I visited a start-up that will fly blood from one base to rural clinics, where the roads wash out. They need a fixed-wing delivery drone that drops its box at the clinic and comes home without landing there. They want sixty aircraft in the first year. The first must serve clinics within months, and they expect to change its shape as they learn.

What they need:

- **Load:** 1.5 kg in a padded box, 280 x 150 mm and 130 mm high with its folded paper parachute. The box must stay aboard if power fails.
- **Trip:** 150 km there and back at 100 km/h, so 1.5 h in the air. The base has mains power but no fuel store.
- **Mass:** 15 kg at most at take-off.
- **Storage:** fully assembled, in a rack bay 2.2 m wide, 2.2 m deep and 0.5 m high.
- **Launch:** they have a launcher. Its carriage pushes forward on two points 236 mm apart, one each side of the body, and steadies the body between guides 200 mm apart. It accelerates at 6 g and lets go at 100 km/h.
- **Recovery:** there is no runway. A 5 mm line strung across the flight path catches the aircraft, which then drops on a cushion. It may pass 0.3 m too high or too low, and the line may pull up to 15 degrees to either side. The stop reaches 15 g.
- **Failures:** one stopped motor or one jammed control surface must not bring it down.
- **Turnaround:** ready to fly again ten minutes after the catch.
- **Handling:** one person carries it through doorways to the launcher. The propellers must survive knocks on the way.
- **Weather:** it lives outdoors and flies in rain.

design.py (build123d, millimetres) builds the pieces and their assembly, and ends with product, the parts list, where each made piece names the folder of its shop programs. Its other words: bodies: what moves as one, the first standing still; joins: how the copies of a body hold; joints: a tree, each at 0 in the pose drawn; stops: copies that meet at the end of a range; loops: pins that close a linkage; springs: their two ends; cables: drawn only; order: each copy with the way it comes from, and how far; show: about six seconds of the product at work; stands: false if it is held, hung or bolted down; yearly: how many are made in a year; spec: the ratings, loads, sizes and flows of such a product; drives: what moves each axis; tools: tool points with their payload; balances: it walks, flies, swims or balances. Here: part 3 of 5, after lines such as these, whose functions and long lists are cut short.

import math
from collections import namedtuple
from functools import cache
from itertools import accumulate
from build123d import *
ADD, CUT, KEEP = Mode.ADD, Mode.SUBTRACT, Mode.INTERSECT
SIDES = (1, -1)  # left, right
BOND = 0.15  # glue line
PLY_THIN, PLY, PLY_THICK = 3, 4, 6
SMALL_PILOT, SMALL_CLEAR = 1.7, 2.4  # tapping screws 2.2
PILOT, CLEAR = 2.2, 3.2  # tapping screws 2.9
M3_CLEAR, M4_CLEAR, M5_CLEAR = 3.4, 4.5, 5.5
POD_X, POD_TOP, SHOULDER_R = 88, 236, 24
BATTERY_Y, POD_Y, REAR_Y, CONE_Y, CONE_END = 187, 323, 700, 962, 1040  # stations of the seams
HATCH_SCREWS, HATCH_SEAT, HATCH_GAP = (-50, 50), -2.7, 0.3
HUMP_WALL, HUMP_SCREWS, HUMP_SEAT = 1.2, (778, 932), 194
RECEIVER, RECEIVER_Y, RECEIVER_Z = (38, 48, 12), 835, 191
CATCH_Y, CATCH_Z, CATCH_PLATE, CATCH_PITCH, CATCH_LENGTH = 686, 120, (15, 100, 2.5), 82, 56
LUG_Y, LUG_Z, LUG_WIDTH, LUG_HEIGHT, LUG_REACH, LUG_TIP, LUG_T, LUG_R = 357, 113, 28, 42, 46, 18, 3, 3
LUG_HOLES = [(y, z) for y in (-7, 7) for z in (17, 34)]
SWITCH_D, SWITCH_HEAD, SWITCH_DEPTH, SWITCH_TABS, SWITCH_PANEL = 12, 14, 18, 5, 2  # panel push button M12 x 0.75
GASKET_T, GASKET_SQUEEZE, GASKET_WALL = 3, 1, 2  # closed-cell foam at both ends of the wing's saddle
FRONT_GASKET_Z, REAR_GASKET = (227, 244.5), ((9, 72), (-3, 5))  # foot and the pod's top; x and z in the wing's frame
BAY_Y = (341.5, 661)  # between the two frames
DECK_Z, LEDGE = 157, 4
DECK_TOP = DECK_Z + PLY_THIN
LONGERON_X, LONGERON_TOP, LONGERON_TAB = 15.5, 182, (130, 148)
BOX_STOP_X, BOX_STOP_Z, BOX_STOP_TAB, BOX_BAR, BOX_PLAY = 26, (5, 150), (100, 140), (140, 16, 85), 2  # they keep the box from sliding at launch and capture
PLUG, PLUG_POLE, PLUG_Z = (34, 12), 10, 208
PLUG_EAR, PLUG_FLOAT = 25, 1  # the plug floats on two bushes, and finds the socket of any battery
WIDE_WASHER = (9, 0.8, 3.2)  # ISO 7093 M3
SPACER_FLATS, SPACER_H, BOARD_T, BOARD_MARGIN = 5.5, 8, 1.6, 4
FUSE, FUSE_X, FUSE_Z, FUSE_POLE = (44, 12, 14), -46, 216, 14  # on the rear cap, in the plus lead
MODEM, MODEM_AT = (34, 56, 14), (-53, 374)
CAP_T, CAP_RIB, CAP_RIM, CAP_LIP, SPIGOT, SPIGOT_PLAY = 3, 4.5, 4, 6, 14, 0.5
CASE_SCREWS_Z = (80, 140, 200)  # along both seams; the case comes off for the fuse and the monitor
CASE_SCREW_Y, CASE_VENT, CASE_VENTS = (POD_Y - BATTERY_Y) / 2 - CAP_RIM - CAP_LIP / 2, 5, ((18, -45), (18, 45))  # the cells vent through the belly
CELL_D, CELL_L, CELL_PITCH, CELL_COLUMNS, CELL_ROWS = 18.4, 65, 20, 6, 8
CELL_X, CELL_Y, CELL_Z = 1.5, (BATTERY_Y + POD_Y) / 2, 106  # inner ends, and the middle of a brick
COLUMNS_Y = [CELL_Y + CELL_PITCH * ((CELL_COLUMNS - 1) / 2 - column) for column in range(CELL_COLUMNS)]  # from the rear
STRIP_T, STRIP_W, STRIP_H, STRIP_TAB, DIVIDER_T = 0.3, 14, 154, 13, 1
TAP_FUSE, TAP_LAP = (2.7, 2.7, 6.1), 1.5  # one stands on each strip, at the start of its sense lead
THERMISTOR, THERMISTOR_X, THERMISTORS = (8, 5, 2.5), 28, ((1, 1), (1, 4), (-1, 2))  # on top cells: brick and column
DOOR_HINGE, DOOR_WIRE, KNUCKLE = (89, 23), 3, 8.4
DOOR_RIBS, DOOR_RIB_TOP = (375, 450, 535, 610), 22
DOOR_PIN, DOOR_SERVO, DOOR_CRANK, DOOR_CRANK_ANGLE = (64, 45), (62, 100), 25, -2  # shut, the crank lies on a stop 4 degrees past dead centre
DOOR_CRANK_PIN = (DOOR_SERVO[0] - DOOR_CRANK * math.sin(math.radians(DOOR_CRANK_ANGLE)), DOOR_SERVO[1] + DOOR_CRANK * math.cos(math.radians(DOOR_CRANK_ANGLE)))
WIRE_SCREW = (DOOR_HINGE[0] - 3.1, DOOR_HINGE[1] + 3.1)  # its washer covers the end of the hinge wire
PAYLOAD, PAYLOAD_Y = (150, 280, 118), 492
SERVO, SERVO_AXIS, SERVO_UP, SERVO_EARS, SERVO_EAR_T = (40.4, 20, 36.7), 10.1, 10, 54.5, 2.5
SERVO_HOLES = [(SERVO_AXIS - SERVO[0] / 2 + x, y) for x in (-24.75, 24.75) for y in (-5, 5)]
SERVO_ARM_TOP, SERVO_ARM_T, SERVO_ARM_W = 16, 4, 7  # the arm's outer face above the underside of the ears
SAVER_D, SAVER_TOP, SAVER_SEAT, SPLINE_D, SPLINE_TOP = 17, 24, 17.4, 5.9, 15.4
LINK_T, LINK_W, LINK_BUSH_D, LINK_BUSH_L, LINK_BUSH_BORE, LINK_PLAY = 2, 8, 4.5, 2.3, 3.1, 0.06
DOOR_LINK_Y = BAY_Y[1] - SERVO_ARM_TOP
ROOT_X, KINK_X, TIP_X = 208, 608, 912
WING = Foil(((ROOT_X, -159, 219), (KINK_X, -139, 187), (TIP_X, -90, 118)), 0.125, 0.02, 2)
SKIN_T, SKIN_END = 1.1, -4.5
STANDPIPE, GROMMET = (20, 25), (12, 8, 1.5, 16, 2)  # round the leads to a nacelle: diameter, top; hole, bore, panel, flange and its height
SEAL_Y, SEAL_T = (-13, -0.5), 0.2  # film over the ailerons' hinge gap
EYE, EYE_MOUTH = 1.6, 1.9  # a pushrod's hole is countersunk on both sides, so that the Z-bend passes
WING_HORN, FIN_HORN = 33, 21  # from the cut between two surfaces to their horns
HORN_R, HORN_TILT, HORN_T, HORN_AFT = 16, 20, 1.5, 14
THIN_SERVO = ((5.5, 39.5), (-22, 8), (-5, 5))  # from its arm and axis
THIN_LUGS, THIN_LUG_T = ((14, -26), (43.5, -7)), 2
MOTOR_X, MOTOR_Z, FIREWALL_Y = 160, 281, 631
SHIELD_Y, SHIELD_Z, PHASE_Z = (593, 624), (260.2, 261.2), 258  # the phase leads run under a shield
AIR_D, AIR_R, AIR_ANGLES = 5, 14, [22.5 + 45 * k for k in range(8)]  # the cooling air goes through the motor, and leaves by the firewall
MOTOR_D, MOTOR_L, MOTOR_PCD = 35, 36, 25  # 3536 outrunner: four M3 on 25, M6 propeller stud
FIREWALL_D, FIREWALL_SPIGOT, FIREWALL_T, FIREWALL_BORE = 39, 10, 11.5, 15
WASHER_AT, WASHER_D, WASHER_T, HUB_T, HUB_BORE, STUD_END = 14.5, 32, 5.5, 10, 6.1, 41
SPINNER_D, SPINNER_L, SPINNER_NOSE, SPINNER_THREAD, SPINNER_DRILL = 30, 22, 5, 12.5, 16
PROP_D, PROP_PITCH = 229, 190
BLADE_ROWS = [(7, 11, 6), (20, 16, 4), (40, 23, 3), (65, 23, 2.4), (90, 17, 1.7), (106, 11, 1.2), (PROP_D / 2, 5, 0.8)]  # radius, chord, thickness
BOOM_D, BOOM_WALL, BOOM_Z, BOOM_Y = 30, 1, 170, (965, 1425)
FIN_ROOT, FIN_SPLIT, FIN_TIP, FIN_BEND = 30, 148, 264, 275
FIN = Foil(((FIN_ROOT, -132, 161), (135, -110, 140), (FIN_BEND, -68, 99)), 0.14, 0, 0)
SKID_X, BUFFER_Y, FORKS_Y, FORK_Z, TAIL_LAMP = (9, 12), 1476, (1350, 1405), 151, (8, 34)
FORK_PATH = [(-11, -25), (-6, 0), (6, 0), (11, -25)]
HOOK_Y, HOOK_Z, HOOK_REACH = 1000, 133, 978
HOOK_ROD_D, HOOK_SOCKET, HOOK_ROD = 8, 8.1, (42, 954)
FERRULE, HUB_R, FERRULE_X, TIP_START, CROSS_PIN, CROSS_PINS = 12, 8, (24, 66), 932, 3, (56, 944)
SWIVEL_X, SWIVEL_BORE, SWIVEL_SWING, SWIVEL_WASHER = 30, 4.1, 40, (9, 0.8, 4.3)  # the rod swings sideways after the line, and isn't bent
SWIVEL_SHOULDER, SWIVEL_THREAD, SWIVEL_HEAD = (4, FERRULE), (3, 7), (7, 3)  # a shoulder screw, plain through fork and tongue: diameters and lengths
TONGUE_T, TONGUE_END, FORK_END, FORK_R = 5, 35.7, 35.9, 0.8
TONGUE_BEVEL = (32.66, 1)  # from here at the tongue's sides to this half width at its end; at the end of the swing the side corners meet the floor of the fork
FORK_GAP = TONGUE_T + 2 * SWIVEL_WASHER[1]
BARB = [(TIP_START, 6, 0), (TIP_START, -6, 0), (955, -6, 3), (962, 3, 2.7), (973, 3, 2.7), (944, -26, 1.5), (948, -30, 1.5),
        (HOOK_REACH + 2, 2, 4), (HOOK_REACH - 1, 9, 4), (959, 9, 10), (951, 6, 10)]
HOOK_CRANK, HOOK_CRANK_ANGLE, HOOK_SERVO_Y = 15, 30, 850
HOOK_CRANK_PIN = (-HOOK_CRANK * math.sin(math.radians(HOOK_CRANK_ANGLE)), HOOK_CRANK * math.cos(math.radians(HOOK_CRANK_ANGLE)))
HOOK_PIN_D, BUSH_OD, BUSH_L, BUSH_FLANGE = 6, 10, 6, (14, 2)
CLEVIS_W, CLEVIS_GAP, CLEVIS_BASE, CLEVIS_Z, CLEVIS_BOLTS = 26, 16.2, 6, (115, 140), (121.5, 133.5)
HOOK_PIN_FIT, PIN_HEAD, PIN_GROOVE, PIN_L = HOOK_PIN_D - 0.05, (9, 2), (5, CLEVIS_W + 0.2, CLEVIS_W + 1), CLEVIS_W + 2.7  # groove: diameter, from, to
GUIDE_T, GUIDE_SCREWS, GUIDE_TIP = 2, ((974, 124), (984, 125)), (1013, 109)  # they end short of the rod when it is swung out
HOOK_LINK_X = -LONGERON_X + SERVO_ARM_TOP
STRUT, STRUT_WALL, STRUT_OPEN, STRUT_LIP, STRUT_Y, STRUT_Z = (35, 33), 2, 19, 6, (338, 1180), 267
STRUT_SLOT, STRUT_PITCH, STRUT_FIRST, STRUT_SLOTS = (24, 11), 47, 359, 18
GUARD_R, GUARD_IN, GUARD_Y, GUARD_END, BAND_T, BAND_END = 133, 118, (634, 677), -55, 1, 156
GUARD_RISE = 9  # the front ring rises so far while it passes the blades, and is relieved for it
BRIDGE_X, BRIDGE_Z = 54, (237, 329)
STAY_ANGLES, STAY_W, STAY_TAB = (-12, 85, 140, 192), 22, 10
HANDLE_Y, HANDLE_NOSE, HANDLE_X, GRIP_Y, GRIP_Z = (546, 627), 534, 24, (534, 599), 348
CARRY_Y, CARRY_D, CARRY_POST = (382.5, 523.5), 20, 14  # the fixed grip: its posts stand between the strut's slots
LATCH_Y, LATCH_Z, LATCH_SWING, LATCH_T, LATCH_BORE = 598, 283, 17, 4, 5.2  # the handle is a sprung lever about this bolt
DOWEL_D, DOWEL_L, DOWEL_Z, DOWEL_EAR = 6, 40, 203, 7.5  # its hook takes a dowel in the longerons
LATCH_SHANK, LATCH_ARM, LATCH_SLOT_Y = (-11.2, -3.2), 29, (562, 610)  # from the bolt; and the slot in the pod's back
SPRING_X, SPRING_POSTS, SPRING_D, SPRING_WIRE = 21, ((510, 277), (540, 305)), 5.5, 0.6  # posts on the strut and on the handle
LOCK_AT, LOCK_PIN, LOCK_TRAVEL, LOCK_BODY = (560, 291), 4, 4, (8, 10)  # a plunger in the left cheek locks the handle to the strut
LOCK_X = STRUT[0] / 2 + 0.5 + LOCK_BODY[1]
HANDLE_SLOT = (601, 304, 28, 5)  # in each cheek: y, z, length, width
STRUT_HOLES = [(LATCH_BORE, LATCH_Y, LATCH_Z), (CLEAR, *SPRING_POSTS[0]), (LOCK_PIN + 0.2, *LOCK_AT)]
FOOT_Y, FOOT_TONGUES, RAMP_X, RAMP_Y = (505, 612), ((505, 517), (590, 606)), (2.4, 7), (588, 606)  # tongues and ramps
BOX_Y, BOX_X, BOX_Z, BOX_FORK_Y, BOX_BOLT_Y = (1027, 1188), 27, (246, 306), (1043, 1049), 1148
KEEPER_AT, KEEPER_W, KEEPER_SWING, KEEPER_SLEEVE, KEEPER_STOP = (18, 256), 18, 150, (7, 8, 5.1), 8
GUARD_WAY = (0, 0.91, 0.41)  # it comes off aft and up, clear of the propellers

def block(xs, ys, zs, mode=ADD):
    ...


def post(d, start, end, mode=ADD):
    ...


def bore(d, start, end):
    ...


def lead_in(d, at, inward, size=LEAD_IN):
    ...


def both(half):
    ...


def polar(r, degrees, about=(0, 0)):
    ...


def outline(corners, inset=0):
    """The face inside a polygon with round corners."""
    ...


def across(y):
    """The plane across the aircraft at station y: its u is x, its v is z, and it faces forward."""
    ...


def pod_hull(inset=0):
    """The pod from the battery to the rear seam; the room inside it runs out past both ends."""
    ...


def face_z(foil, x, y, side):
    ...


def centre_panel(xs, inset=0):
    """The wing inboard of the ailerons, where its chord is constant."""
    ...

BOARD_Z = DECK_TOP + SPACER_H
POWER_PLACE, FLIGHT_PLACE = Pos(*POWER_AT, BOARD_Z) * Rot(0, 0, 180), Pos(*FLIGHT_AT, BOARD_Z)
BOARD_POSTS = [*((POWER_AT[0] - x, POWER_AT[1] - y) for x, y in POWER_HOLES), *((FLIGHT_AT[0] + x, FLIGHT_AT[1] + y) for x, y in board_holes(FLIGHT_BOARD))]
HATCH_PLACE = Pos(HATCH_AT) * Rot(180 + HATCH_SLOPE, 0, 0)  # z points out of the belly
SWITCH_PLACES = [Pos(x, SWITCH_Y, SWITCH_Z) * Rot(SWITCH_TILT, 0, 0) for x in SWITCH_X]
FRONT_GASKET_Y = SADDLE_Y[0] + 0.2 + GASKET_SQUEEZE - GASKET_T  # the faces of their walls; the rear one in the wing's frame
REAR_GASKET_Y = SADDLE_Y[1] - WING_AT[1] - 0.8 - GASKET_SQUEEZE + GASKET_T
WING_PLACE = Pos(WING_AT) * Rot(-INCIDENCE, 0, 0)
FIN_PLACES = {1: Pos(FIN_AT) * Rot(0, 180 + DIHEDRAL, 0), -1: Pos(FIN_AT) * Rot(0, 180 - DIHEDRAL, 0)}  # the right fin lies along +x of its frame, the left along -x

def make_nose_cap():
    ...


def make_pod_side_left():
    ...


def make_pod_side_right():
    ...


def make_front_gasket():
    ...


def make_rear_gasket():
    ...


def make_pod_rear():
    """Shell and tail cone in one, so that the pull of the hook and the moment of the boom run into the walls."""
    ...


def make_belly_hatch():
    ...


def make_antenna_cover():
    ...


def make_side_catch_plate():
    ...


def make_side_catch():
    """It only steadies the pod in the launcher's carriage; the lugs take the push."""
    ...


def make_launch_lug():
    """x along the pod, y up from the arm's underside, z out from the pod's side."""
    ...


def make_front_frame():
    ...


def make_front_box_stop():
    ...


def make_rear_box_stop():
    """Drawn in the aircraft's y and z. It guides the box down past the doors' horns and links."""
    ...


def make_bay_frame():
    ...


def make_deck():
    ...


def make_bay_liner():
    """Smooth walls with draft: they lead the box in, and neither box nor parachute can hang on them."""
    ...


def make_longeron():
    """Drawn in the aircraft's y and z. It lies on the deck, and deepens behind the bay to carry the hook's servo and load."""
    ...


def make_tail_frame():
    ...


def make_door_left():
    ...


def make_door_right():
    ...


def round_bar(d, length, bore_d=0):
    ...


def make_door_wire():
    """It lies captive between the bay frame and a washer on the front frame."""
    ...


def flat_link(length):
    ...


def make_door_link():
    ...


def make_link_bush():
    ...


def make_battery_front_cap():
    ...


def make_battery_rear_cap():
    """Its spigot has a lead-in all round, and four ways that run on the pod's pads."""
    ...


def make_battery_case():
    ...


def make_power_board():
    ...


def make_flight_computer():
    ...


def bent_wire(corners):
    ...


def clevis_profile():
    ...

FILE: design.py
def make_hook_clevis():
    """Drawn in the aircraft's y and z, with its left cheek uppermost."""
    with BuildPart() as clevis:
        with BuildSketch():
            add(outline(clevis_profile()))
        extrude(amount=CLEVIS_W / 2, both=True)
        block((CONE_Y + CLEVIS_BASE, HOOK_Y + 20), (100, 150), both(CLEVIS_GAP / 2), CUT)
        with Locations((HOOK_Y, HOOK_Z)):
            Hole(HOOK_PIN_D / 2)
        for s in SIDES:
            lead_in(HOOK_PIN_D, (HOOK_Y, HOOK_Z, s * CLEVIS_W / 2), (0, 0, -s))
        with Locations(*GUIDE_SCREWS):
            Hole(1.5)  # tapped M3
        for z in CLEVIS_BOLTS:
            bore(M4_CLEAR, (CONE_Y, z, 0), (CONE_Y + CLEVIS_BASE, z, 0))
    return clevis.part


def make_hook_guide():
    (y0, z0), (y1, z1), (y2, z2) = *GUIDE_SCREWS, GUIDE_TIP
    with BuildPart() as guide:
        with BuildSketch():
            add(outline([(y0 - 6, z0 - 9, 4), (y2 + 3, z2 - 9, 5), (y2 + 9, z2 + 5, 5), (y1 + 2, z1 + 6, 4), (y0 - 6, z0 + 6, 3)]))
            with Locations(*GUIDE_SCREWS):
                Circle(M3_CLEAR / 2, mode=CUT)
        extrude(amount=GUIDE_T)
    return guide.part


def hook_root_profile(crank):
    """Hub and tongue in one outline, with or without the crank."""
    half = [(0, FERRULE / 2, 0), (13, FERRULE / 2, 2), (19.5, TONGUE_T / 2, 4), (TONGUE_END, TONGUE_T / 2, 0)]
    with BuildSketch() as profile:
        Circle(HUB_R)
        add(outline(half + [(x, -y, r) for x, y, r in reversed(half)]))
        if crank:
            with Locations(Location(polar(HOOK_CRANK / 2, 90 + HOOK_CRANK_ANGLE), 90 + HOOK_CRANK_ANGLE)):
                SlotCenterToCenter(HOOK_CRANK, LINK_W)
        fillet([v for v in profile.vertices() if abs(math.hypot(v.X, v.Y) - HUB_R) < 0.01 and abs(v.Y) > 1], 3.5)
    return profile.sketch


def make_hook_root():
    plain, cranked = hook_root_profile(False), hook_root_profile(True)
    with BuildPart() as root:
        extrude(plain, amount=FERRULE / 2, both=True)
        extrude(Pos(0, 0, -FERRULE / 2) * cranked, amount=FERRULE / 2 + HOOK_LINK_X)  # the link lies beside the crank
        Hole(BUSH_OD / 2)
        for s in SIDES:
            lead_in(BUSH_OD, (0, 0, s * FERRULE / 2), (0, 0, -s))
        with BuildSketch(Plane.XZ):
            for s in SIDES:
                add(outline([(TONGUE_BEVEL[0], s * FERRULE / 2, 0), (TONGUE_END, s * TONGUE_BEVEL[1], 0), (TONGUE_END + 1, s * TONGUE_BEVEL[1], 0), (TONGUE_END + 1, s * (FERRULE / 2 + 1), 0)]))
        extrude(amount=FERRULE, both=True, mode=CUT)
        with Locations(HOOK_CRANK_PIN):
            Hole(1.5)  # tapped M3
        bore(SWIVEL_BORE, (SWIVEL_X, -FERRULE, 0), (SWIVEL_X, FERRULE, 0))
    return root.part


def ferrule_profile():
    start, end = FERRULE_X
    with BuildSketch() as profile:
        with Locations(((start + end) / 2, 0)):
            Rectangle(end - start, FERRULE)
        with Locations((start, 0)):
            RectangleRounded(2 * (FORK_END - start), FORK_GAP, FORK_R, mode=CUT)
    return profile.sketch


def make_hook_ferrule():
    """With the rod and tip it is one spare, which comes off by the swivel's bolt."""
    profile = ferrule_profile()
    with BuildPart() as ferrule:
        extrude(profile, amount=FERRULE / 2, both=True)
        bore(SWIVEL_BORE, (SWIVEL_X, -FERRULE, 0), (SWIVEL_X, FERRULE, 0))
        bore(HOOK_SOCKET, (HOOK_ROD[0], 0, 0), (FERRULE_X[1], 0, 0))
        lead_in(HOOK_SOCKET, (FERRULE_X[1], 0, 0), (-1, 0, 0))
        with Locations((CROSS_PINS[0], 0)):
            Hole(CROSS_PIN / 2)
    return ferrule.part


def make_hook_rod():
    with BuildPart() as rod:
        with BuildSketch(Plane.YZ.offset(HOOK_ROD[0])):
            Circle(HOOK_ROD_D / 2)
            Circle(HOOK_ROD_D / 2 - 1, mode=CUT)
        extrude(amount=HOOK_ROD[1] - HOOK_ROD[0])
        with Locations(*[(x, 0) for x in CROSS_PINS]):
            Hole(CROSS_PIN / 2)
    return rod.part


def make_hook_tip():
    with BuildPart() as tip:
        with BuildSketch():
            add(outline(BARB))
        extrude(amount=FERRULE / 2, both=True)
        bore(HOOK_SOCKET, (TIP_START, 0, 0), (HOOK_ROD[1], 0, 0))
        lead_in(HOOK_SOCKET, (TIP_START, 0, 0), (1, 0, 0))
        with Locations((CROSS_PINS[1], 0)):
            Hole(CROSS_PIN / 2)
    return tip.part


def make_hook_pin():
    """Its head bears on z = 0; the groove takes an E-clip DIN 6799 5."""
    r, (groove_d, start, end), head = HOOK_PIN_FIT / 2, PIN_GROOVE, PIN_HEAD
    with BuildPart() as pin:
        with BuildSketch(Plane.XZ):
            Polygon((0, -head[1]), (head[0] / 2, -head[1]), (head[0] / 2, 0), (r, 0), (r, start), (groove_d / 2, start), (groove_d / 2, end), (r, end),
                    (r, PIN_L - 0.5), (r - 0.5, PIN_L), (0, PIN_L), align=None)
        revolve()
    return pin.part


def make_hook_link():
    return flat_link(HOOK_Y - HOOK_SERVO_Y)


def make_hook_fork():
    """A wire that centres the rod as it comes up."""
    return bent_wire(FORK_PATH)

# ======================================================================== guard frame

def strut_section():
    w, h = STRUT[0] / 2, STRUT[1]
    half = [(STRUT_OPEN / 2, 0), (w, 0), (w, h)], [(w - STRUT_WALL, h - STRUT_WALL), (w - STRUT_WALL, STRUT_WALL), (STRUT_OPEN / 2 + STRUT_WALL, STRUT_WALL), (STRUT_OPEN / 2 + STRUT_WALL, STRUT_LIP), (STRUT_OPEN / 2, STRUT_LIP)]
    return half[0] + [(-x, z) for x, z in half[0][::-1] + half[1][::-1]] + half[1]


def make_guard_strut():
    """x along the strut, at the aircraft's stations; z up from its open side."""
    with BuildPart() as strut:
        with BuildSketch(Plane.YZ.offset(STRUT_Y[0])):
            Polygon(*strut_section(), align=None)
        extrude(amount=STRUT_Y[1] - STRUT_Y[0])
        with BuildSketch(Plane.XY.offset(STRUT[1])):
            with Locations(*[(STRUT_FIRST + k * STRUT_PITCH, 0) for k in range(STRUT_SLOTS)]):
                SlotOverall(*STRUT_SLOT)
        extrude(amount=-STRUT_WALL, mode=CUT)
        for d, x, z in STRUT_HOLES:
            bore(d, (x, -STRUT[0], z - STRUT_Z), (x, STRUT[0], z - STRUT_Z))
        for x in CARRY_Y:
            bore(M5_CLEAR, (x, 0, STRUT[1] - STRUT_WALL - 1), (x, 0, STRUT[1] + 1))
    return strut.part


def stay_places():
    """Where the stays stand in the guard plates, with their width along the ring."""
    return [Location((s * x, z), 90 + s * angle) for s in SIDES for angle in STAY_ANGLES for x, z in [polar((GUARD_R + GUARD_IN) / 2, angle, (MOTOR_X, MOTOR_Z))]]


def guard_plate(rear):
    hub = (MOTOR_X, MOTOR_Z)
    with BuildPart() as plate:
        with BuildSketch() as sketch:
            with Locations(hub):
                Circle(GUARD_R)
            with Locations((BRIDGE_X / 2, sum(BRIDGE_Z) / 2)):
                Rectangle(BRIDGE_X, BRIDGE_Z[1] - BRIDGE_Z[0])
            with Locations(hub):
                Circle(GUARD_IN, mode=CUT)
            if not rear:
                with Locations((MOTOR_X, MOTOR_Z - GUARD_RISE / 2)):
                    SlotCenterToCenter(GUARD_RISE, 2 * GUARD_IN, rotation=90, mode=CUT)
            end = -104 if rear else GUARD_END
            Polygon((0, BRIDGE_Z[0]), (0, 100), polar(200, end, hub), hub, (MOTOR_X - 60, BRIDGE_Z[0]), align=None, mode=CUT)  # open over the pod's back
            if rear:
                add(outline([(36, BRIDGE_Z[0], 0), (90, BRIDGE_Z[0], 10), (110, 252, 10), (282, 252, 0), (282, 308, 0), (66, 308, 22), (84, 376, 0), (36, 318, 0)]))
                add(outline([(*polar(40, -115, hub), 0), (*polar(GUARD_IN + 6, -104, hub), 0), (*polar(GUARD_IN + 6, -96, hub), 0), (*polar(40, -88, hub), 0)]))
                with Locations(hub):
                    Circle(46)
                    Circle(SPINNER_D / 2 + 7, mode=CUT)
            mirror(about=Plane.YZ)
            with Locations((0, STRUT_Z + STRUT[1] / 2)):
                Rectangle(STRUT[0] + 0.3, STRUT[1] + 0.3, mode=CUT)
            with Locations(*stay_places()):
                Rectangle(STAY_TAB + 0.2, PLY_THICK + 0.2, mode=CUT)
        extrude(amount=PLY_THICK)
    return plate.part


def make_guard_front_plate():
    return guard_plate(False)


def make_guard_rear_plate():
    return guard_plate(True)


def make_guard_stay():
    depth = GUARD_Y[1] - GUARD_Y[0]
    with BuildPart() as stay:
        with BuildSketch():
            Rectangle(STAY_W, depth - 2 * PLY_THICK)
            Rectangle(STAY_TAB, depth)
        extrude(amount=PLY_THICK)
    return stay.part


def make_guard_band():
    """Rolled about z, from +x anticlockwise."""
    with BuildPart() as band:
        with BuildSketch(Plane.XZ):
            with Locations((GUARD_R + 0.1 + BAND_T / 2, 0)):
                Rectangle(BAND_T, GUARD_Y[1] - GUARD_Y[0])
        revolve(revolution_arc=BAND_END - GUARD_END)
    return band.part


def make_guard_handle():
    """It meets the strut with its nose when shut, and behind the bolt when open."""
    top, (front, back), half = STRUT_Z + STRUT[1], HANDLE_Y, STRUT[0] / 2
    with BuildPart() as handle:
        with BuildSketch(Plane.YZ):
            add(outline([(front, LATCH_Z + 3, 7), (LATCH_Y - 14, STRUT_Z + 2, 14), (back, STRUT_Z + 2, 14), (back, top + 20, 14), (front, top + 11, 2)]))
        extrude(amount=HANDLE_X, both=True)
        with BuildSketch(Plane.YZ):
            add(outline([(HANDLE_NOSE, top, 0), (front + 4, top, 0), (front + 4, top + 10, 0), (HANDLE_NOSE, top + 10, 4)]))
        extrude(amount=half, both=True)
        with BuildSketch(Plane.YZ):
            add(outline([(front + 6, top + 5, 0), (LATCH_Y + 4, top + 5, 0), (LATCH_Y - 10, top + 26, 14), (LATCH_Y - 4, GRIP_Z, 0), (front + 16, GRIP_Z, 0), (front + 22, top + 26, 14)]))
        extrude(amount=5, both=True)
        with BuildSketch(Plane.XY.offset(GRIP_Z)):
            add(outline([(0, GRIP_Y[0], 0), (7, GRIP_Y[0], 5), (7, GRIP_Y[1], 5), (0, GRIP_Y[1], 0)]))
        revolve(axis=Axis((0, 0, GRIP_Z), (0, 1, 0)))
        with Locations(*[Pos(0, LATCH_Y, LATCH_Z) * Rot(turn, 0, 0) for turn in (0, LATCH_SWING)]):
            block(both(half + 0.25), both(80), (-60, top + 0.05 - LATCH_Z), CUT)
        block(both(half - 3), (back - 18, back + 1), (top, top + 25), CUT)
        block(both(LATCH_T / 2 + 0.1), [LATCH_Y + y for y in (LATCH_SHANK[0] - 0.1, LATCH_SHANK[1] + 0.1)], (top, LATCH_Z + LATCH_ARM + 0.3), CUT)  # for the hook's arm
        bore(LATCH_BORE, (-HANDLE_X, LATCH_Y, LATCH_Z), (HANDLE_X, LATCH_Y, LATCH_Z))
        bore(PILOT, (-half, *SPRING_POSTS[1]), (half, *SPRING_POSTS[1]))
        post(LOCK_BODY[0] + 6, (HANDLE_X - 1, *LOCK_AT), (LOCK_X, *LOCK_AT))
        bore(LOCK_BODY[0] + 0.1, (half, *LOCK_AT), (LOCK_X, *LOCK_AT))
        with BuildSketch(*[Plane.YZ.offset(s * HANDLE_X) for s in SIDES]):
            with Locations(HANDLE_SLOT[:2]):
                SlotOverall(*HANDLE_SLOT[2:])
        extrude(amount=HANDLE_X - half, both=True, mode=CUT)
    return handle.part


def make_guard_grip():
    """It stands on the strut over the balance point and takes the weight, so that none hangs on the latch's lever."""
    top, (front, back), r, end = STRUT_Z + STRUT[1], CARRY_Y, CARRY_D / 2, CARRY_POST / 2 + 1
    with BuildPart() as grip:
        with BuildSketch(Plane.XY.offset(GRIP_Z)):
            add(outline([(0, front - end, 0), (r, front - end, 5), (r, back + end, 5), (0, back + end, 0)]))
        revolve(axis=Axis((0, 0, GRIP_Z), (0, 1, 0)))
        for y in CARRY_Y:
            post(CARRY_POST, (0, y, top), (0, y, GRIP_Z))
            bore(6, (0, y, top - 1), (0, y, top + 9))  # heat-set inserts
    return grip.part


def make_latch_hook():
    """Drawn in the aircraft's y and z, about its bolt. The nose lies straight under the bolt, so that no load opens it."""
    (front, back), seat = LATCH_SHANK, DOWEL_Z - DOWEL_D / 2 - 0.3 - LATCH_Z
    with BuildPart() as hook:
        with BuildSketch():
            add(outline([(front, LATCH_ARM, 1), (front, seat - 8, 4), (back, seat - 8, 4), (4, seat - 3.5, 2), (4, seat, 1), (back, seat, 1.5), (back, LATCH_ARM, 1)]))
            Circle(LATCH_BORE / 2 + 3)
            Circle(LATCH_BORE / 2, mode=CUT)
        extrude(amount=LATCH_T)
    return hook.part


def make_guard_foot():
    """It stands on the middle of the wing, and slides into the strut. Its two ramps lie on the dowel, so that it can't go aft without rising."""
    (front, back), slope = FOOT_Y, GUARD_WAY[2] / GUARD_WAY[1]
    ramp = [(y, DOWEL_Z + (DOWEL_D / 2 + 0.1) * math.hypot(1, slope) + slope * (y - LATCH_Y), 1) for y in RAMP_Y]
    with BuildPart() as foot:
        with BuildSketch(Plane.YZ):
            add(outline([(front, STRUT_Z, 0), (front + 6, 215, 0), (back - 14, 215, 0), (back, 236, 12), (back, STRUT_Z - 5, 0), (LATCH_Y, STRUT_Z - 5, 0), (LATCH_Y - 10, STRUT_Z, 0)]))
        extrude(amount=HANDLE_X + 2, both=True)
        block(both(STRUT_OPEN / 2 - 0.25), (front, FOOT_TONGUES[1][1]), (STRUT_Z - 6, STRUT_Z + 8))
        for ys in FOOT_TONGUES:
            block(both(STRUT[0] / 2 - STRUT_WALL - 0.25), ys, (STRUT_Z + STRUT_LIP + 0.4, LATCH_Z + 8))
        block(both(HANDLE_X - 1), (front + 10, RAMP_Y[0]), (200, STRUT_Z - 4), CUT)
        add(WING_PLACE * Pos(0, 0, 0.05) * centre_panel(both(40)).split(across(3)), mode=CUT)
        add(pod_hull().moved(Pos(0, 0, 0.3)), mode=CUT)
        with BuildSketch(Plane.YZ):
            add(outline([*ramp, (RAMP_Y[1], 240, 0), (RAMP_Y[0], 240, 0)]))
        extrude(amount=RAMP_X[1], both=True)
        block(both(RAMP_X[0]), (LATCH_SLOT_Y[0], back + 1), (190, STRUT_Z + STRUT[1]), CUT)  # the hook swings in here
        for d, at in ((LATCH_BORE, (LATCH_Y, LATCH_Z)), (PILOT, SPRING_POSTS[0])):
            bore(d, (-HANDLE_X, *at), (HANDLE_X, *at))
    return foot.part


def make_guard_tail_box():
    (front, back), top = BOX_Y, STRUT_Z + STRUT[1]
    with BuildPart() as box:
        block(both(BOX_X), BOX_Y, BOX_Z)
        block(both(BOX_X - 2.5), (front - 1, back - 8), (BOX_Z[0] - 1, BOX_Z[1] - 2.5), CUT)
        for ys in (BOX_FORK_Y, (BOX_BOLT_Y - 6, BOX_BOLT_Y + 6)):
            block(both(BOX_X), ys, BOX_Z)
        block(both(BOX_X - 3), BOX_FORK_Y, (BOOM_Z - 2, BOX_Z[0]))  # the fork stands on the boom
        bore(BOOM_D + 0.05, (0, BOX_FORK_Y[0], BOOM_Z), (0, BOX_FORK_Y[1], BOOM_Z))
        block(both(BOOM_D / 2 + 0.025), BOX_FORK_Y, (BOOM_Z - 3, BOOM_Z), CUT)
        block(both(STRUT[0] / 2 + 0.18), (front - 1, STRUT_Y[1]), (STRUT_Z - 0.18, top + 0.18), CUT)
        bore(M5_CLEAR, (-BOX_X, BOX_BOLT_Y, KEEPER_AT[1]), (BOX_X, BOX_BOLT_Y, KEEPER_AT[1]))
        bore(9, (-BOX_X, BOX_BOLT_Y, KEEPER_AT[1]), (2 - BOX_X, BOX_BOLT_Y, KEEPER_AT[1]))
        for turn, along, beside in ((0, 6, -1), (KEEPER_SWING, 30, 1)):  # stops for the keeper
            x, z = polar((KEEPER_W + KEEPER_STOP) / 2 + 0.05, turn + 90 - 90 * beside, polar(along, turn - 90, KEEPER_AT))
            post(KEEPER_STOP, (x, back - 4, z), (x, back + PLY_THICK, z))
        bore(6, (KEEPER_AT[0], back - 9, KEEPER_AT[1]), (KEEPER_AT[0], back, KEEPER_AT[1]))  # heat-set insert
    return box.part


def make_hook_keeper():
    """Drawn in the aircraft's x and z. It hangs beside the boom and holds the hook's rod up."""
    x, z = KEEPER_AT
    seat, half = HOOK_Z - HOOK_ROD_D / 2 - 4, KEEPER_W / 2
    with BuildPart() as keeper:
        with BuildSketch():
            add(outline([(x - half, z + 6, 8), (x - half, 215, 40), (BOOM_D / 2 + 0.1, 192, 40), (BOOM_D / 2 + 0.1, seat, 8), (-5, seat, 3), (-12, seat + 5, 3), (-21, seat + 5, 3),  # a low ramp, which lifts the rod as it swings clear
                         (-19, seat - 15, 12), (x + 16, seat - 15, 16), (x + 16, 190, 40), (x + half, 215, 40), (x + half, z + 6, 8)]))
            with Locations(KEEPER_AT):
                Circle(KEEPER_SLEEVE[0] / 2 + 0.1, mode=CUT)
        extrude(amount=PLY_THICK)
    return keeper.part


# ======================================================================== bought parts

def screw(d, length, head_d, head_h, kind):
    """The head bears on z = 0, and the shank points to -z."""
    point = 0.8 * d if kind == "tapping" else 0.12 * d
    crown = [(head_d / 2, 0.9 * head_h), (0.45 * head_d, head_h)] if kind == "cap" else [(head_d / 2, (0.5 if kind == "tapping" else 0.15) * head_h), (0.44 * head_d, 0.7 * head_h), (0.28 * head_d, head_h)]
    with BuildPart() as part:
        with BuildSketch(Plane.XZ):
            Polygon((0, -length), ((0.1 if kind == "tapping" else 0.38) * d, -length), (d / 2, point - length), (d / 2, 0), (head_d / 2, 0), *crown, (0, head_h), align=None)
        revolve()
        with BuildSketch(Plane.XY.offset(head_h)):
            if kind == "tapping":
                Rectangle(0.9 * d, 0.25 * d)
                Rectangle(0.25 * d, 0.9 * d)
            else:
                RegularPolygon((0.46 if kind == "cap" else 0.36) * d, 6)
        extrude(amount=-0.55 * head_h, mode=CUT)
    return part.part


def cap_screw(d, length):
    return screw(d, length, {4: 7, 5: 8.5}[d], d, "cap")


def button_screw(d, length):
    return screw(d, length, 1.9 * d, 0.55 * d, "button")


def tapping_screw(d, length):
    return screw(d, length, 1.9 * d, 0.83 * d, "tapping")


def make_swivel_bolt():
    """The head bears on z = 0."""
    (d, length), (thread_d, thread_length) = SWIVEL_SHOULDER, SWIVEL_THREAD
    with BuildPart() as bolt:
        add(screw(d, length, *SWIVEL_HEAD, "cap"))
        post(d, (0, 0, -length), (0, 0, 0))
        post(thread_d, (0, 0, -length - thread_length), (0, 0, -length))
    return bolt.part


def insert(d, length):
    with BuildPart() as part:
        post(d + 1, (0, 0, -length), (0, 0, 0))
        Hole(d / 2)
    return part.part


def lock_nut(d):
    flats, body, height = {3: (5.5, 2.4, 4), 4: (7, 3.2, 5), 5: (8, 4.7, 6.2)}[d]
    with BuildPart() as nut:
        with BuildSketch():
            RegularPolygon(flats / 2, 6, major_radius=False)
        extrude(amount=body)
        post(0.92 * flats, (0, 0, 0), (0, 0, height))
        Hole(d / 2)
    return nut.part


def make_spring_pin():
    with BuildPart() as pin:
        post(CROSS_PIN, (0, 0, -FERRULE), (0, 0, 0))
        chamfer(pin.edges().filter_by(GeomType.CIRCLE), 0.6, 0.3)
        Hole(CROSS_PIN / 2 - 0.6)
        block(both(0.18), (-CROSS_PIN, 0), (-FERRULE, 0), CUT)
    return pin.part


def make_latch_dowel():
    with BuildPart() as dowel:
        post(DOWEL_D, (0, 0, 0), (0, 0, DOWEL_L))
        chamfer(dowel.edges().filter_by(GeomType.CIRCLE), 0.6)
    return dowel.part


def make_latch_spring():
    """As fitted: its eyes lie about x, at z = 0 and at the distance of the posts."""
    length, r = math.dist(*SPRING_POSTS), SPRING_D / 2
    eyes = [0.65, length - 0.65]  # each bears on the far side of its post
    with BuildPart() as spring:
        post(SPRING_D, (0, 0, eyes[0] + r - SPRING_WIRE), (0, 0, eyes[1] - r + SPRING_WIRE))
        Hole(r - SPRING_WIRE)
        with BuildSketch(Plane.YZ):
            with Locations(*[(0, z) for z in eyes]):
                Circle(r)
                Circle(r - SPRING_WIRE, mode=CUT)
            for z, s in zip(eyes, SIDES):
                with Locations((0, z + s * (r - 0.1))):
                    Rectangle(SPRING_D - SPRING_WIRE, SPRING_WIRE)
        extrude(amount=SPRING_WIRE / 2, both=True)
    return spring.part


def make_board_spacer():
    up = (Align.CENTER, Align.CENTER, Align.MIN)
    with BuildPart() as spacer:
        Cylinder(0.59 * SPACER_FLATS, SPACER_H, align=up)
        chamfer(spacer.edges().filter_by(GeomType.CIRCLE), 0.08 * SPACER_FLATS)
        with BuildSketch():
            RegularPolygon(SPACER_FLATS / 2, 6, major_radius=False, rotation=30)
        extrude(amount=SPACER_H, mode=KEEP)
        Cylinder(1.5, SPACER_H, align=up, mode=CUT)
    return spacer.part


def make_grommet():
    """The wall's outer face lies on z = 0."""
    hole, bore_d, wall, flange_d, flange = GROMMET
    with BuildPart() as grommet:
        post(hole, (0, 0, -wall), (0, 0, 0))
        for z in (0, -wall - flange):
            post(flange_d, (0, 0, z), (0, 0, z + flange))
        Hole(bore_d / 2)
    return grommet.part


def make_plunger_body():
    """Its collar bears on z = 0, and the pin points to -z."""
    with BuildPart() as body:
        post(LOCK_BODY[0], (0, 0, -LOCK_BODY[1]), (0, 0, 0))
        post(LOCK_BODY[0] + 3, (0, 0, 0), (0, 0, 3))
        Hole(LOCK_PIN / 2 + 0.03)
    return body.part


def make_plunger_pin():
    tip = -LOCK_BODY[1] - LOCK_TRAVEL
    with BuildPart() as pin:
        with BuildSketch(Plane.XZ):
            add(outline([(0, tip, 0), (LOCK_PIN / 2, tip, 0.5), (LOCK_PIN / 2, 3.1, 0), (5.5, 3.1, 0), (5, 9, 3), (9, 13, 1), (9, 17, 2), (0, 18, 0)]))
        revolve()
    return pin.part


def make_tap_fuse():
    with BuildPart() as fuse:
        Box(*TAP_FUSE, align=(Align.CENTER, Align.CENTER, Align.MIN))
    return fuse.part


def make_thermistor():
    """Its hollow face lies on a cell, whose axis is x."""
    length, width, height = THERMISTOR
    with BuildPart() as bead:
        block(both(length / 2), both(width / 2), (CELL_D / 2 - 1, CELL_D / 2 + height))
        bore(CELL_D + 0.1, (-length, 0, 0), (length, 0, 0))
    return bead.part


def make_e_clip():
    with BuildPart() as clip:
        with BuildSketch():
            Circle(5.5)
            Circle(2.5, mode=CUT)
            Polygon((0, -2.1), (0, 2.1), (6, 2.1), (6, -2.1), align=None, mode=CUT)
        extrude(amount=0.7)
    return clip.part


def make_hook_bush():
    with BuildPart() as bush:
        post(BUSH_OD, (0, 0, BUSH_FLANGE[1] - BUSH_L), (0, 0, 0))
        post(BUSH_FLANGE[0], (0, 0, 0), (0, 0, BUSH_FLANGE[1]))
        Hole(HOOK_PIN_D / 2)
    return bush.part


def make_cell():
    with BuildPart() as cell:
        post(CELL_D, (0, 0, 0), (0, 0, CELL_L - 1.2))
        post(6.6, (0, 0, 0), (0, 0, CELL_L))
    return cell.part


def make_thin_servo_case():
    with BuildPart() as case:
        block(*THIN_SERVO)
        fillet(case.edges().filter_by(Axis.X), 1.5)
        with BuildSketch():
            for (x, y), angle in zip(THIN_LUGS, (90, 180)):
                with Locations(Location(polar(2.5, angle, (x, y)), angle)):
                    SlotCenterToCenter(5, 6.4)
            with Locations(*THIN_LUGS):
                Circle(SMALL_CLEAR / 2, mode=CUT)
        extrude(amount=THIN_LUG_T / 2, both=True)
        bore(5.2, (0, 0, 0), (THIN_SERVO[0][0] + 2.2, 0, 0))
    return case.part


def make_thin_servo_arm():
    """The output spline along +x with its arm along -z."""
    with BuildPart() as arm:
        with BuildSketch(Plane.YZ):
            with Locations((0, -HORN_R / 2)):
                SlotCenterToCenter(HORN_R, 5, rotation=90)
            with Locations((0, -HORN_R)):
                Circle(EYE / 2, mode=CUT)
        extrude(amount=HORN_T / 2, both=True)
        for s in SIDES:
            lead_in(EYE, (s * HORN_T / 2, 0, -HORN_R), (-s, 0, 0), (EYE_MOUTH - EYE) / 2)
        post(8, (-HORN_T / 2, 0, 0), (4.5, 0, 0))
        post(5, (0, 0, 0), (THIN_SERVO[0][0] + 2, 0, 0))
    return arm.part


def make_servo_case():
    """The underside of the ears lies on z = 0, the output points to +z, and the long end to -x."""
    with BuildPart() as case:
        block((SERVO_AXIS - SERVO[0], SERVO_AXIS), both(SERVO[1] / 2), (SERVO_UP - SERVO[2], SERVO_UP))
        fillet(case.edges().filter_by(Axis.Z), 1)
        with BuildSketch():
            with Locations((SERVO_AXIS - SERVO[0] / 2, 0)):
                RectangleRounded(SERVO_EARS, SERVO[1], 1.6)
            with Locations(*SERVO_HOLES):
                Circle(CLEAR / 2, mode=CUT)  # with the eyelets that come with it
        extrude(amount=SERVO_EAR_T)
        post(13, (0, 0, 0), (0, 0, SERVO_UP + 1.6))
        bore(6.2, (0, 0, SERVO_UP - 0.6), (0, 0, SERVO_UP + 2))
    return case.part


def servo_arm(radius):
    """The output spline with a metal arm along +x, tapped M3."""
    with BuildPart() as arm:
        with BuildSketch(Plane.XY.offset(SERVO_ARM_TOP)):
            Circle(6)
            with Locations((radius / 2, 0)):
                SlotCenterToCenter(radius, SERVO_ARM_W)
            with Locations((radius, 0)):
                Circle(1.5, mode=CUT)
        extrude(amount=-SERVO_ARM_T)
        post(SPLINE_D, (0, 0, SERVO_UP - 0.4), (0, 0, SERVO_ARM_TOP))
    return arm.part


def make_hook_servo_output():
    with BuildPart() as output:
        post(SPLINE_D, (0, 0, SERVO_UP - 0.4), (0, 0, SPLINE_TOP))
        bore(3, (0, 0, SPLINE_TOP - 5), (0, 0, SPLINE_TOP))  # tapped M3
    return output.part


def make_servo_saver():
    """A sprung hub with its arm along +x. It gives way when the line snatches the hook, and spares the gears."""
    with BuildPart() as saver:
        with BuildSketch(Plane.XY.offset(SERVO_ARM_TOP)):
            with Locations((HOOK_CRANK / 2, 0)):
                SlotCenterToCenter(HOOK_CRANK, SERVO_ARM_W)
            with Locations((HOOK_CRANK, 0)):
                Circle(1.5, mode=CUT)  # tapped M3
        extrude(amount=-SERVO_ARM_T)
        post(SAVER_D, (0, 0, SERVO_ARM_TOP - SERVO_ARM_T), (0, 0, SAVER_TOP))
        Hole(CLEAR / 2)
        bore(SPLINE_D, (0, 0, 0), (0, 0, SPLINE_TOP))
        bore(6.5, (0, 0, SAVER_SEAT), (0, 0, SAVER_TOP))
    return saver.part


def make_motor_stator():
    """Its mounting face lies on z = 0 and its windings toward -z."""
    with BuildPart() as stator:
        post(MOTOR_D, (0, 0, -6), (0, 0, 0))
        post(28, (0, 0, 5 - MOTOR_L), (0, 0, -6))
        block(both(5.5), (MOTOR_D / 2 - 2, MOTOR_Z - PHASE_Z + 1.7), (-6, -2))  # boot of the leads
        with BuildSketch(Plane.XY.offset(-6)):
            with PolarLocations(11.5, 12, 15):
                Rectangle(7, 2)
        extrude(amount=-MOTOR_L, mode=CUT)  # slots between the teeth
        for angle in AIR_ANGLES:
            bore(AIR_D, (*polar(AIR_R, angle), -8), (*polar(AIR_R, angle), 0))
        Hole(2.55)
        with PolarLocations(MOTOR_PCD / 2, 4):
            Hole(1.5, 5.5)
    return stator.part


def make_motor_rotor():
    with BuildPart() as rotor:
        with BuildSketch(Plane.XZ):
            Polygon((0, -MOTOR_L), (MOTOR_D / 2 - 2, -MOTOR_L), (MOTOR_D / 2, 2 - MOTOR_L), (MOTOR_D / 2, -6.5), (14.4, -6.5), (14.4, 4.5 - MOTOR_L), (2.5, 4.5 - MOTOR_L),
                    (2.5, 0.3), (6, 0.3), (6, FIREWALL_T), (7, FIREWALL_T), (7, WASHER_AT), (3, WASHER_AT), (3, STUD_END), (0, STUD_END), align=None)
        revolve()
        with Locations((0, 0, 5 - MOTOR_L)):
            with PolarLocations(9.5, 6):
                Hole(3, 6)
    return rotor.part


def make_propeller():
    """About z, with its blades along x; it drives the air to +z as it turns anticlockwise."""
    sections = []
    for r, chord, thickness in BLADE_ROWS:
        angle = min(math.degrees(math.atan(PROP_PITCH / (2 * math.pi * r))), 20 + r)
        sections.append(Pos(r, 0, HUB_T / 2) * Rot(-angle, 0, 0) * (Plane.YZ * Wire.make_ellipse(chord / 2, thickness / 2)))
    blade = Solid.make_loft(sections)
    with BuildPart() as prop:
        post(20, (0, 0, 0), (0, 0, HUB_T))
        with PolarLocations(0, 2):
            add(blade)
        bore(WASHER_D + 2, (0, 0, -5), (0, 0, 0))
        bore(WASHER_D + 2, (0, 0, HUB_T), (0, 0, HUB_T + 5))
        Hole(HUB_BORE / 2)
    return prop.part


def boxed_unit(size):
    """A potted or cased module, standing on z = 0."""
    with BuildPart() as unit:
        Box(*size, align=(Align.CENTER, Align.CENTER, Align.MIN))
        fillet(unit.edges().filter_by(Axis.Z), 2)
    return unit.part


def make_battery_socket():
    """Its flange lies on y = 0, inside the battery; the live contacts are sunk."""
    with BuildPart() as socket:
        block(both(PLUG[0] / 2 + 4), (-2, 0), both(PLUG[1] / 2 + 2))
        block(both(PLUG[0] / 2), (-6, CAP_T + 5), both(PLUG[1] / 2))
        for s in SIDES:
            bore(4.5, (s * PLUG_POLE, -3, 0), (s * PLUG_POLE, CAP_T + 5, 0))
            lead_in(4.5, (s * PLUG_POLE, CAP_T + 5, 0), (0, -1, 0), PLUG_FLOAT)
    return socket.part


def make_battery_plug():
    """Its flange lies on y = 0, ahead of the front frame; the pins point forward."""
    with BuildPart() as plug:
        block(both(PLUG_EAR + 6), (-LINK_T, 0), both(PLUG[1] / 2 + 2))
        block(both(PLUG[0] / 2), (-9, 12), both(PLUG[1] / 2))
        for s in SIDES:
            post(4.5, (s * PLUG_POLE, -19, 0), (s * PLUG_POLE, 0, 0))
            bore(LINK_BUSH_D + 2 * PLUG_FLOAT, (s * PLUG_EAR, -LINK_T, 0), (s * PLUG_EAR, 0, 0))
        chamfer(plug.edges().group_by(Axis.Y)[0], 1.5, PLUG_FLOAT)
    return plug.part


def push_switch(tabs):
    """Body and button in one"""
    with BuildPart() as switch:
        post(SWITCH_HEAD, (0, 0, 0), (0, 0, 1.5))
        chamfer(switch.edges().sort_by(Axis.Z)[-1], 0.8)
        post(9, (0, 0, 0), (0, 0, 1.8))
        post(SWITCH_D, (0, 0, -12), (0, 0, 0))
        post(SWITCH_D - 2, (0, 0, -SWITCH_DEPTH), (0, 0, 0))
        with Locations(*switch_tabs(tabs)):
            block(both(0.25), both(1.1), (-SWITCH_DEPTH - SWITCH_TABS, -SWITCH_DEPTH))
    return switch.part


def switch_tabs(count):
    return [polar(2.5, 360 * k / count) for k in range(count)]


def make_switch_nut():
    with BuildPart() as nut:
        with BuildSketch(Plane.XY.offset(-SWITCH_PANEL)):
            RegularPolygon(SWITCH_HEAD / 2, 6, major_radius=False)
            Circle(SWITCH_D / 2 + 0.04, mode=CUT)
        extrude(amount=-3)
    return nut.part


def make_tail_lamp():
    d, length = TAIL_LAMP
    with BuildPart() as lamp:
        with BuildSketch(Plane.XZ):
            add(outline([(0, -12, 0), (d / 2, -12, 0), (d / 2, 0, 0), (d / 2 + 1.5, 0, 0), (d / 2 + 1.5, 12, 0), (2.5, length, 2), (0, length, 0)]))
        revolve()
    return lamp.part


def make_tip_lamp():
    with BuildPart() as lamp:
        with BuildSketch(Plane.XZ):
            add(outline([(0, 0, 0), (2.9, 0, 0), (2.9, 20, 2.5), (0, 20, 0)]))
        revolve()
    return lamp.part


def make_payload_box():
    with BuildPart() as box:
        Box(*PAYLOAD, align=(Align.CENTER, Align.CENTER, Align.MIN))
        with BuildSketch(Plane.XY.offset(PAYLOAD[2])):
            RectangleRounded(PAYLOAD[0] - 30, PAYLOAD[1] - 70, 15)
        extrude(amount=12)  # the folded paper parachute
    return box.part


# ======================================================================== where things stand

def facing(point, way):
    """A place whose z points this way: out of the work, for a screw."""
    return Location(Plane(point, z_dir=way))


def on_side(s, y, z, out=0):
    """A place on the pod's side, with y up and z outward."""
    return Location(Plane((s * (POD_X + out), y, z), x_dir=(0, s, 0), z_dir=(s, 0, 0)))


def lengthwise(x):
    return Location(Plane.YZ.offset(x))


def crosswise(y, at=(0, 0), angle=0):
    return Location(across(y)) * Location(at, angle)


def point(place, *local):
    return [round(v, 3) for v in (place * Pos(*local or (0, 0, 0))).position]


def way(place, *local):
    return [round(v, 6) for v in (place * Pos(*local)).position - place.position]


def seal_place(s, xs):
    """On the wing's top, ahead of the hinge gap."""
    y = (SEAL_Y[0] + SKIN_END) / 2
    start, end = (Vector(s * x, y, face_z(WING, x, y, 1)) for x in xs)
    aft = Vector(0, 1, face_z(WING, sum(xs) / 2, y + 0.5, 1) - face_z(WING, sum(xs) / 2, y - 0.5, 1))
    return WING_PLACE * Location(Plane((start + end) / 2, x_dir=s * (end - start), z_dir=(s * (end - start)).cross(aft))) * Pos(0, sum(SEAL_Y) / 2 - y, 0.08)


UNDER = Rot(180, 0, 0)
HOOK_PLACE = Pos(0, HOOK_Y, HOOK_Z) * lengthwise(0)
HOOK_LINK_ENDS = [Pos(0, y + HOOK_CRANK_PIN[0], HOOK_Z + HOOK_CRANK_PIN[1]) * lengthwise(HOOK_LINK_X) for y in (HOOK_SERVO_Y, HOOK_Y)]
DOOR_LINK_ENDS = [crosswise(DOOR_LINK_Y, (s * x, z)) for s in SIDES for x, z in (DOOR_CRANK_PIN, DOOR_PIN)]
SERVO_PLACES = [*(crosswise(BAY_Y[1], (s * DOOR_SERVO[0], DOOR_SERVO[1]), -90) for s in SIDES), Pos(0, HOOK_SERVO_Y, HOOK_Z) * lengthwise(-LONGERON_X)]
MOTOR_PLACES = [Location(Plane((s * MOTOR_X, FIREWALL_Y, MOTOR_Z), x_dir=(1, 0, 0), z_dir=(0, 1, 0))) for s in SIDES]
SPRING_WAY = Vector(0, *SPRING_POSTS[1]) - Vector(0, *SPRING_POSTS[0])
SWIVEL_PLACE = facing((0, HOOK_Y + SWIVEL_X, HOOK_Z), (0, 0, 1))
FUSE_PLACE = Pos(FUSE_X, POD_Y - CAP_T - FUSE[1] / 2, FUSE_Z)
LOCK_PLACE = facing((LOCK_X, *LOCK_AT), (1, 0, 0))
KEEPER_PLACE = facing((KEEPER_AT[0], BOX_Y[1], KEEPER_AT[1]), (0, 1, 0))
WIRE_SCREW_PLACES = [crosswise(BAY_Y[0] - PLY, (s * WIRE_SCREW[0], WIRE_SCREW[1])) for s in SIDES]
PLUG_EAR_PLACES = [crosswise(BAY_Y[0] - PLY, (s * PLUG_EAR, PLUG_Z)) for s in SIDES]

# The two wings and the two fins: name, frame, hand (the way of x along it), section, the cut between its two surfaces, cut to horn.
Panel = namedtuple("Panel", "name place hand foil cut horn")
PANELS = [Panel("left", WING_PLACE, 1, WING, KINK_X, WING_HORN), Panel("right", WING_PLACE, -1, WING, KINK_X, WING_HORN),
          Panel("left", FIN_PLACES[-1], -1, FIN, FIN_SPLIT, FIN_HORN), Panel("right", FIN_PLACES[1], 1, FIN, FIN_SPLIT, FIN_HORN)]
# The eight surfaces: joint, piece, the hinge line's place at the horn, and the turn that points the servo's case away from the cut.
Surface = namedtuple("Surface", "joint piece place turn panel")
SURFACES = [Surface(f"{p.name} {end} {kind}", f"{end.capitalize()} {kind} {p.name}", p.place * Pos(p.hand * (p.cut + s * p.horn), 0, p.foil.hinge_z), 0 if p.hand * s > 0 else 180, p)
            for p in PANELS for kind in ["aileron" if p.foil is WING else "ruddervator"] for s, end in ((-1, "inner"), (1, "outer"))]

# The current rises through the left brick from rear to front, and returns through the right.
CELLS = [(s, column, row) for s in SIDES for column in range(CELL_COLUMNS) for row in range(CELL_ROWS)]
SERIES_STRIPS = [(s, column) for s in SIDES for column in range(CELL_COLUMNS - 1)]  # from this column to the next: even ones outside
END_STRIPS = [(s, column) for s in SIDES for column in (0, CELL_COLUMNS - 1)]


def cell_place(s, column, row):
    outward = 1 if (column % 2 == 0) == (s > 0) else -1  # the way that its plus end points
    return facing((s * (CELL_X + CELL_L * (outward < 0)), COLUMNS_Y[column], CELL_Z + CELL_PITCH * (row - (CELL_ROWS - 1) / 2)), (s * outward, 0, 0))


def strip_place(s, y, outside):
    return Pos(0, y, CELL_Z) * lengthwise(s * (CELL_X + CELL_L + STRIP_T / 2 if outside else CELL_X - STRIP_T / 2) - STRIP_T / 2)


def taps(s):
    """The strips of a brick from rear to front, each with the foot of its fuse."""
    top, inside, outside = CELL_Z + STRIP_H / 2 - TAP_LAP, CELL_X + TAP_FUSE[0] / 2, CELL_X + CELL_L + STRIP_T + TAP_FUSE[0] / 2
    ends = [(f"End strip-{END_STRIPS.index((s, column)) + 1}", (s * inside, COLUMNS_Y[column] + 4, top + STRIP_TAB)) for column in (0, CELL_COLUMNS - 1)]
    return [ends[0], *((f"Series strip-{n}", (s * (inside if column % 2 else outside), COLUMNS_Y[column] - CELL_PITCH / 2, top))
                       for n, (side, column) in enumerate(SERIES_STRIPS, 1) if side == s), ends[1]]


TAPS = [tap for s in SIDES for tap in taps(s)]
THERMISTOR_PLACES = [Pos(s * THERMISTOR_X, COLUMNS_Y[column], CELL_Z + CELL_PITCH * (CELL_ROWS - 1) / 2) for s, column in THERMISTORS]


def copies(part, places):
    return [place * part for place in places]


if __name__ == "__main__":
    assembly = Compound(children=[
        make_pod_side_left(),  # Pod side left-1
        make_pod_side_right(),  # Pod side right-1
        crosswise(FRONT_GASKET_Y + GASKET_T) * make_front_gasket(),  # Front gasket-1
        *copies(make_rear_gasket(), [WING_PLACE * crosswise(REAR_GASKET_Y, (s * sum(REAR_GASKET[0]) / 2, sum(REAR_GASKET[1]) / 2)) for s in SIDES]),  # Rear gasket

        make_pod_rear(),  # Pod rear-1
        make_belly_hatch(),  # Belly hatch-1
        *copies(tapping_screw(2.9, 9.5), [HATCH_PLACE * Pos(0, y, HATCH_SEAT) for y in HATCH_SCREWS]),  # Hatch screw
        make_nose_cap(),  # Nose cap-1
        make_antenna_cover(),  # Antenna cover-1
        *copies(tapping_screw(2.2, 6.5), [Pos(0, y, HUMP_SEAT) for y in HUMP_SCREWS]),  # Antenna cover screw
        Pos(0, RECEIVER_Y, RECEIVER_Z) * boxed_unit(RECEIVER),  # Satellite receiver-1
        *copies(make_side_catch_plate(), [on_side(s, CATCH_Y, CATCH_Z) for s in SIDES]),  # Side catch plate
        *copies(make_side_catch(), [on_side(s, CATCH_Y, CATCH_Z, CATCH_PLATE[2]) for s in SIDES]),  # Side catch
        *copies(tapping_screw(2.9, 13), [on_side(s, CATCH_Y, CATCH_Z + z, CATCH_PLATE[2]) for s in SIDES for z in both(CATCH_PITCH / 2)]),  # Catch plate screw
        *copies(tapping_screw(2.9, 19), [on_side(s, CATCH_Y, CATCH_Z, CATCH_PLATE[2] + 3.5) for s in SIDES]),  # Catch screw
        *copies(make_launch_lug(), [on_side(s, LUG_Y, LUG_Z) for s in SIDES]),  # Launch lug
        *copies(insert(3, 6), [on_side(s, LUG_Y + y, LUG_Z + z) for s in SIDES for y, z in LUG_HOLES]),  # Lug insert
        *copies(button_screw(3, 8), [on_side(s, LUG_Y + y, LUG_Z + z, LUG_T) for s in SIDES for y, z in LUG_HOLES]),  # Lug screw
        SWITCH_PLACES[0] * push_switch(4),  # Arming switch-1
        SWITCH_PLACES[1] * push_switch(2),  # Push switch-1
        *copies(make_switch_nut(), SWITCH_PLACES),  # Switch nut
        crosswise(BAY_Y[0]) * make_front_frame(),  # Front frame-1
        crosswise(BAY_Y[1] + PLY) * make_bay_frame(),  # Bay frame-1
        crosswise(BAY_Y[0] + PLY_THICK, (0, BOX_BAR[2])) * make_front_box_stop(),  # Front box stop-1
        *copies(make_rear_box_stop(), [lengthwise(s * BOX_STOP_X - PLY_THICK / 2) for s in SIDES]),  # Rear box stop
        Pos(0, 0, DECK_Z) * make_deck(),  # Deck-1
        make_bay_liner(),  # Bay liner-1
        *copies(make_longeron(), [lengthwise(LONGERON_X), lengthwise(-LONGERON_X - PLY)]),  # Longeron
        facing((-DOWEL_L / 2, LATCH_Y, DOWEL_Z), (1, 0, 0)) * make_latch_dowel(),  # Latch dowel-1
        crosswise(CONE_Y) * make_tail_frame(),  # Tail frame-1
        POWER_PLACE * make_power_board(),  # Power board-1
        FLIGHT_PLACE * make_flight_computer(),  # Flight computer-1
        *copies(make_board_spacer(), [Pos(*at, DECK_TOP) for at in BOARD_POSTS]),  # Board spacer
        *copies(button_screw(3, 6), [Pos(*at, DECK_Z) * UNDER for at in BOARD_POSTS]),  # Deck screw
        *copies(button_screw(3, 5), [Pos(*at, BOARD_Z + BOARD_T) for at in BOARD_POSTS]),  # Board screw
        Pos(*MODEM_AT, DECK_TOP) * boxed_unit(MODEM),  # Cellular modem-1
        Pos(0, BAY_Y[0] - PLY, PLUG_Z) * make_battery_plug(),  # Battery plug-1
        *copies(round_bar(*WIDE_WASHER), WIRE_SCREW_PLACES + [place * Pos(0, 0, LINK_BUSH_L) for place in PLUG_EAR_PLACES]),  # Wide washer
        *copies(button_screw(3, 12), [place * Pos(0, 0, LINK_BUSH_L + WIDE_WASHER[1]) for place in PLUG_EAR_PLACES]),  # Plug screw
        *copies(lock_nut(3), [place * Pos(0, 0, -PLY) * UNDER for place in PLUG_EAR_PLACES]),  # Plug nut

        make_door_left(),  # Door left-1
        make_door_right(),  # Door right-1
        *copies(make_door_wire(), [facing((s * DOOR_HINGE[0], BAY_Y[0] - PLY + 0.25, DOOR_HINGE[1]), (0, 1, 0)) for s in SIDES]),  # Door wire
        *copies(tapping_screw(2.9, 9.5), [place * Pos(0, 0, WIDE_WASHER[1]) for place in WIRE_SCREW_PLACES]),  # Wire screw
        *copies(insert(3, SERVO_ARM_T), DOOR_LINK_ENDS[1::2]),  # Door insert
        *copies(make_servo_case(), SERVO_PLACES[:2]),  # Servo case
        SERVO_PLACES[2] * make_servo_case(),  # Hook servo case-1
        *copies(servo_arm(DOOR_CRANK), [place * Rot(0, 0, 180 + s * DOOR_CRANK_ANGLE) for s, place in zip(SIDES, SERVO_PLACES)]),  # Door servo arm
        SERVO_PLACES[2] * make_hook_servo_output(),  # Hook servo output-1
        SERVO_PLACES[2] * Rot(0, 0, 90 + HOOK_CRANK_ANGLE) * make_servo_saver(),  # Servo saver-1
        SERVO_PLACES[2] * Pos(0, 0, SAVER_SEAT) * button_screw(3, 6),  # Saver screw-1
        *copies(button_screw(3, 12), [place * Pos(*at, SERVO_EAR_T) for place in SERVO_PLACES for at in SERVO_HOLES]),  # Servo screw
        *copies(lock_nut(3), [place * Pos(*at, -PLY) * UNDER for place in SERVO_PLACES for at in SERVO_HOLES]),  # Servo nut
        *copies(make_door_link(), [place * Pos(0, 0, BOND) * Rot(0, 0, math.degrees(math.atan2(DOOR_PIN[1] - DOOR_CRANK_PIN[1], s * (DOOR_PIN[0] - DOOR_CRANK_PIN[0]))))
                                   for s, place in zip(SIDES, DOOR_LINK_ENDS[::2])]),  # Door link
        *copies(make_link_bush(), DOOR_LINK_ENDS + HOOK_LINK_ENDS + PLUG_EAR_PLACES),  # Link bush
        *copies(button_screw(3, 6), [place * Pos(0, 0, LINK_BUSH_L) for place in DOOR_LINK_ENDS + HOOK_LINK_ENDS]),  # Link screw
        Pos(0, PAYLOAD_Y, DOOR_RIB_TOP) * make_payload_box(),  # Payload box-1

        Pos(0, BATTERY_Y, 0) * make_battery_front_cap(),  # Battery front cap-1
        Pos(0, POD_Y, 0) * Rot(0, 0, 180) * make_battery_rear_cap(),  # Battery rear cap-1
        *copies(make_battery_case(), [Pos(0, CELL_Y, 0) * Rot(0, 0, turn) for turn in (0, 180)]),  # Battery case
        *copies(tapping_screw(2.2, 6.5), [on_side(s, CELL_Y + y, z) for s in SIDES for y in both(CASE_SCREW_Y) for z in CASE_SCREWS_Z]),  # Case screw
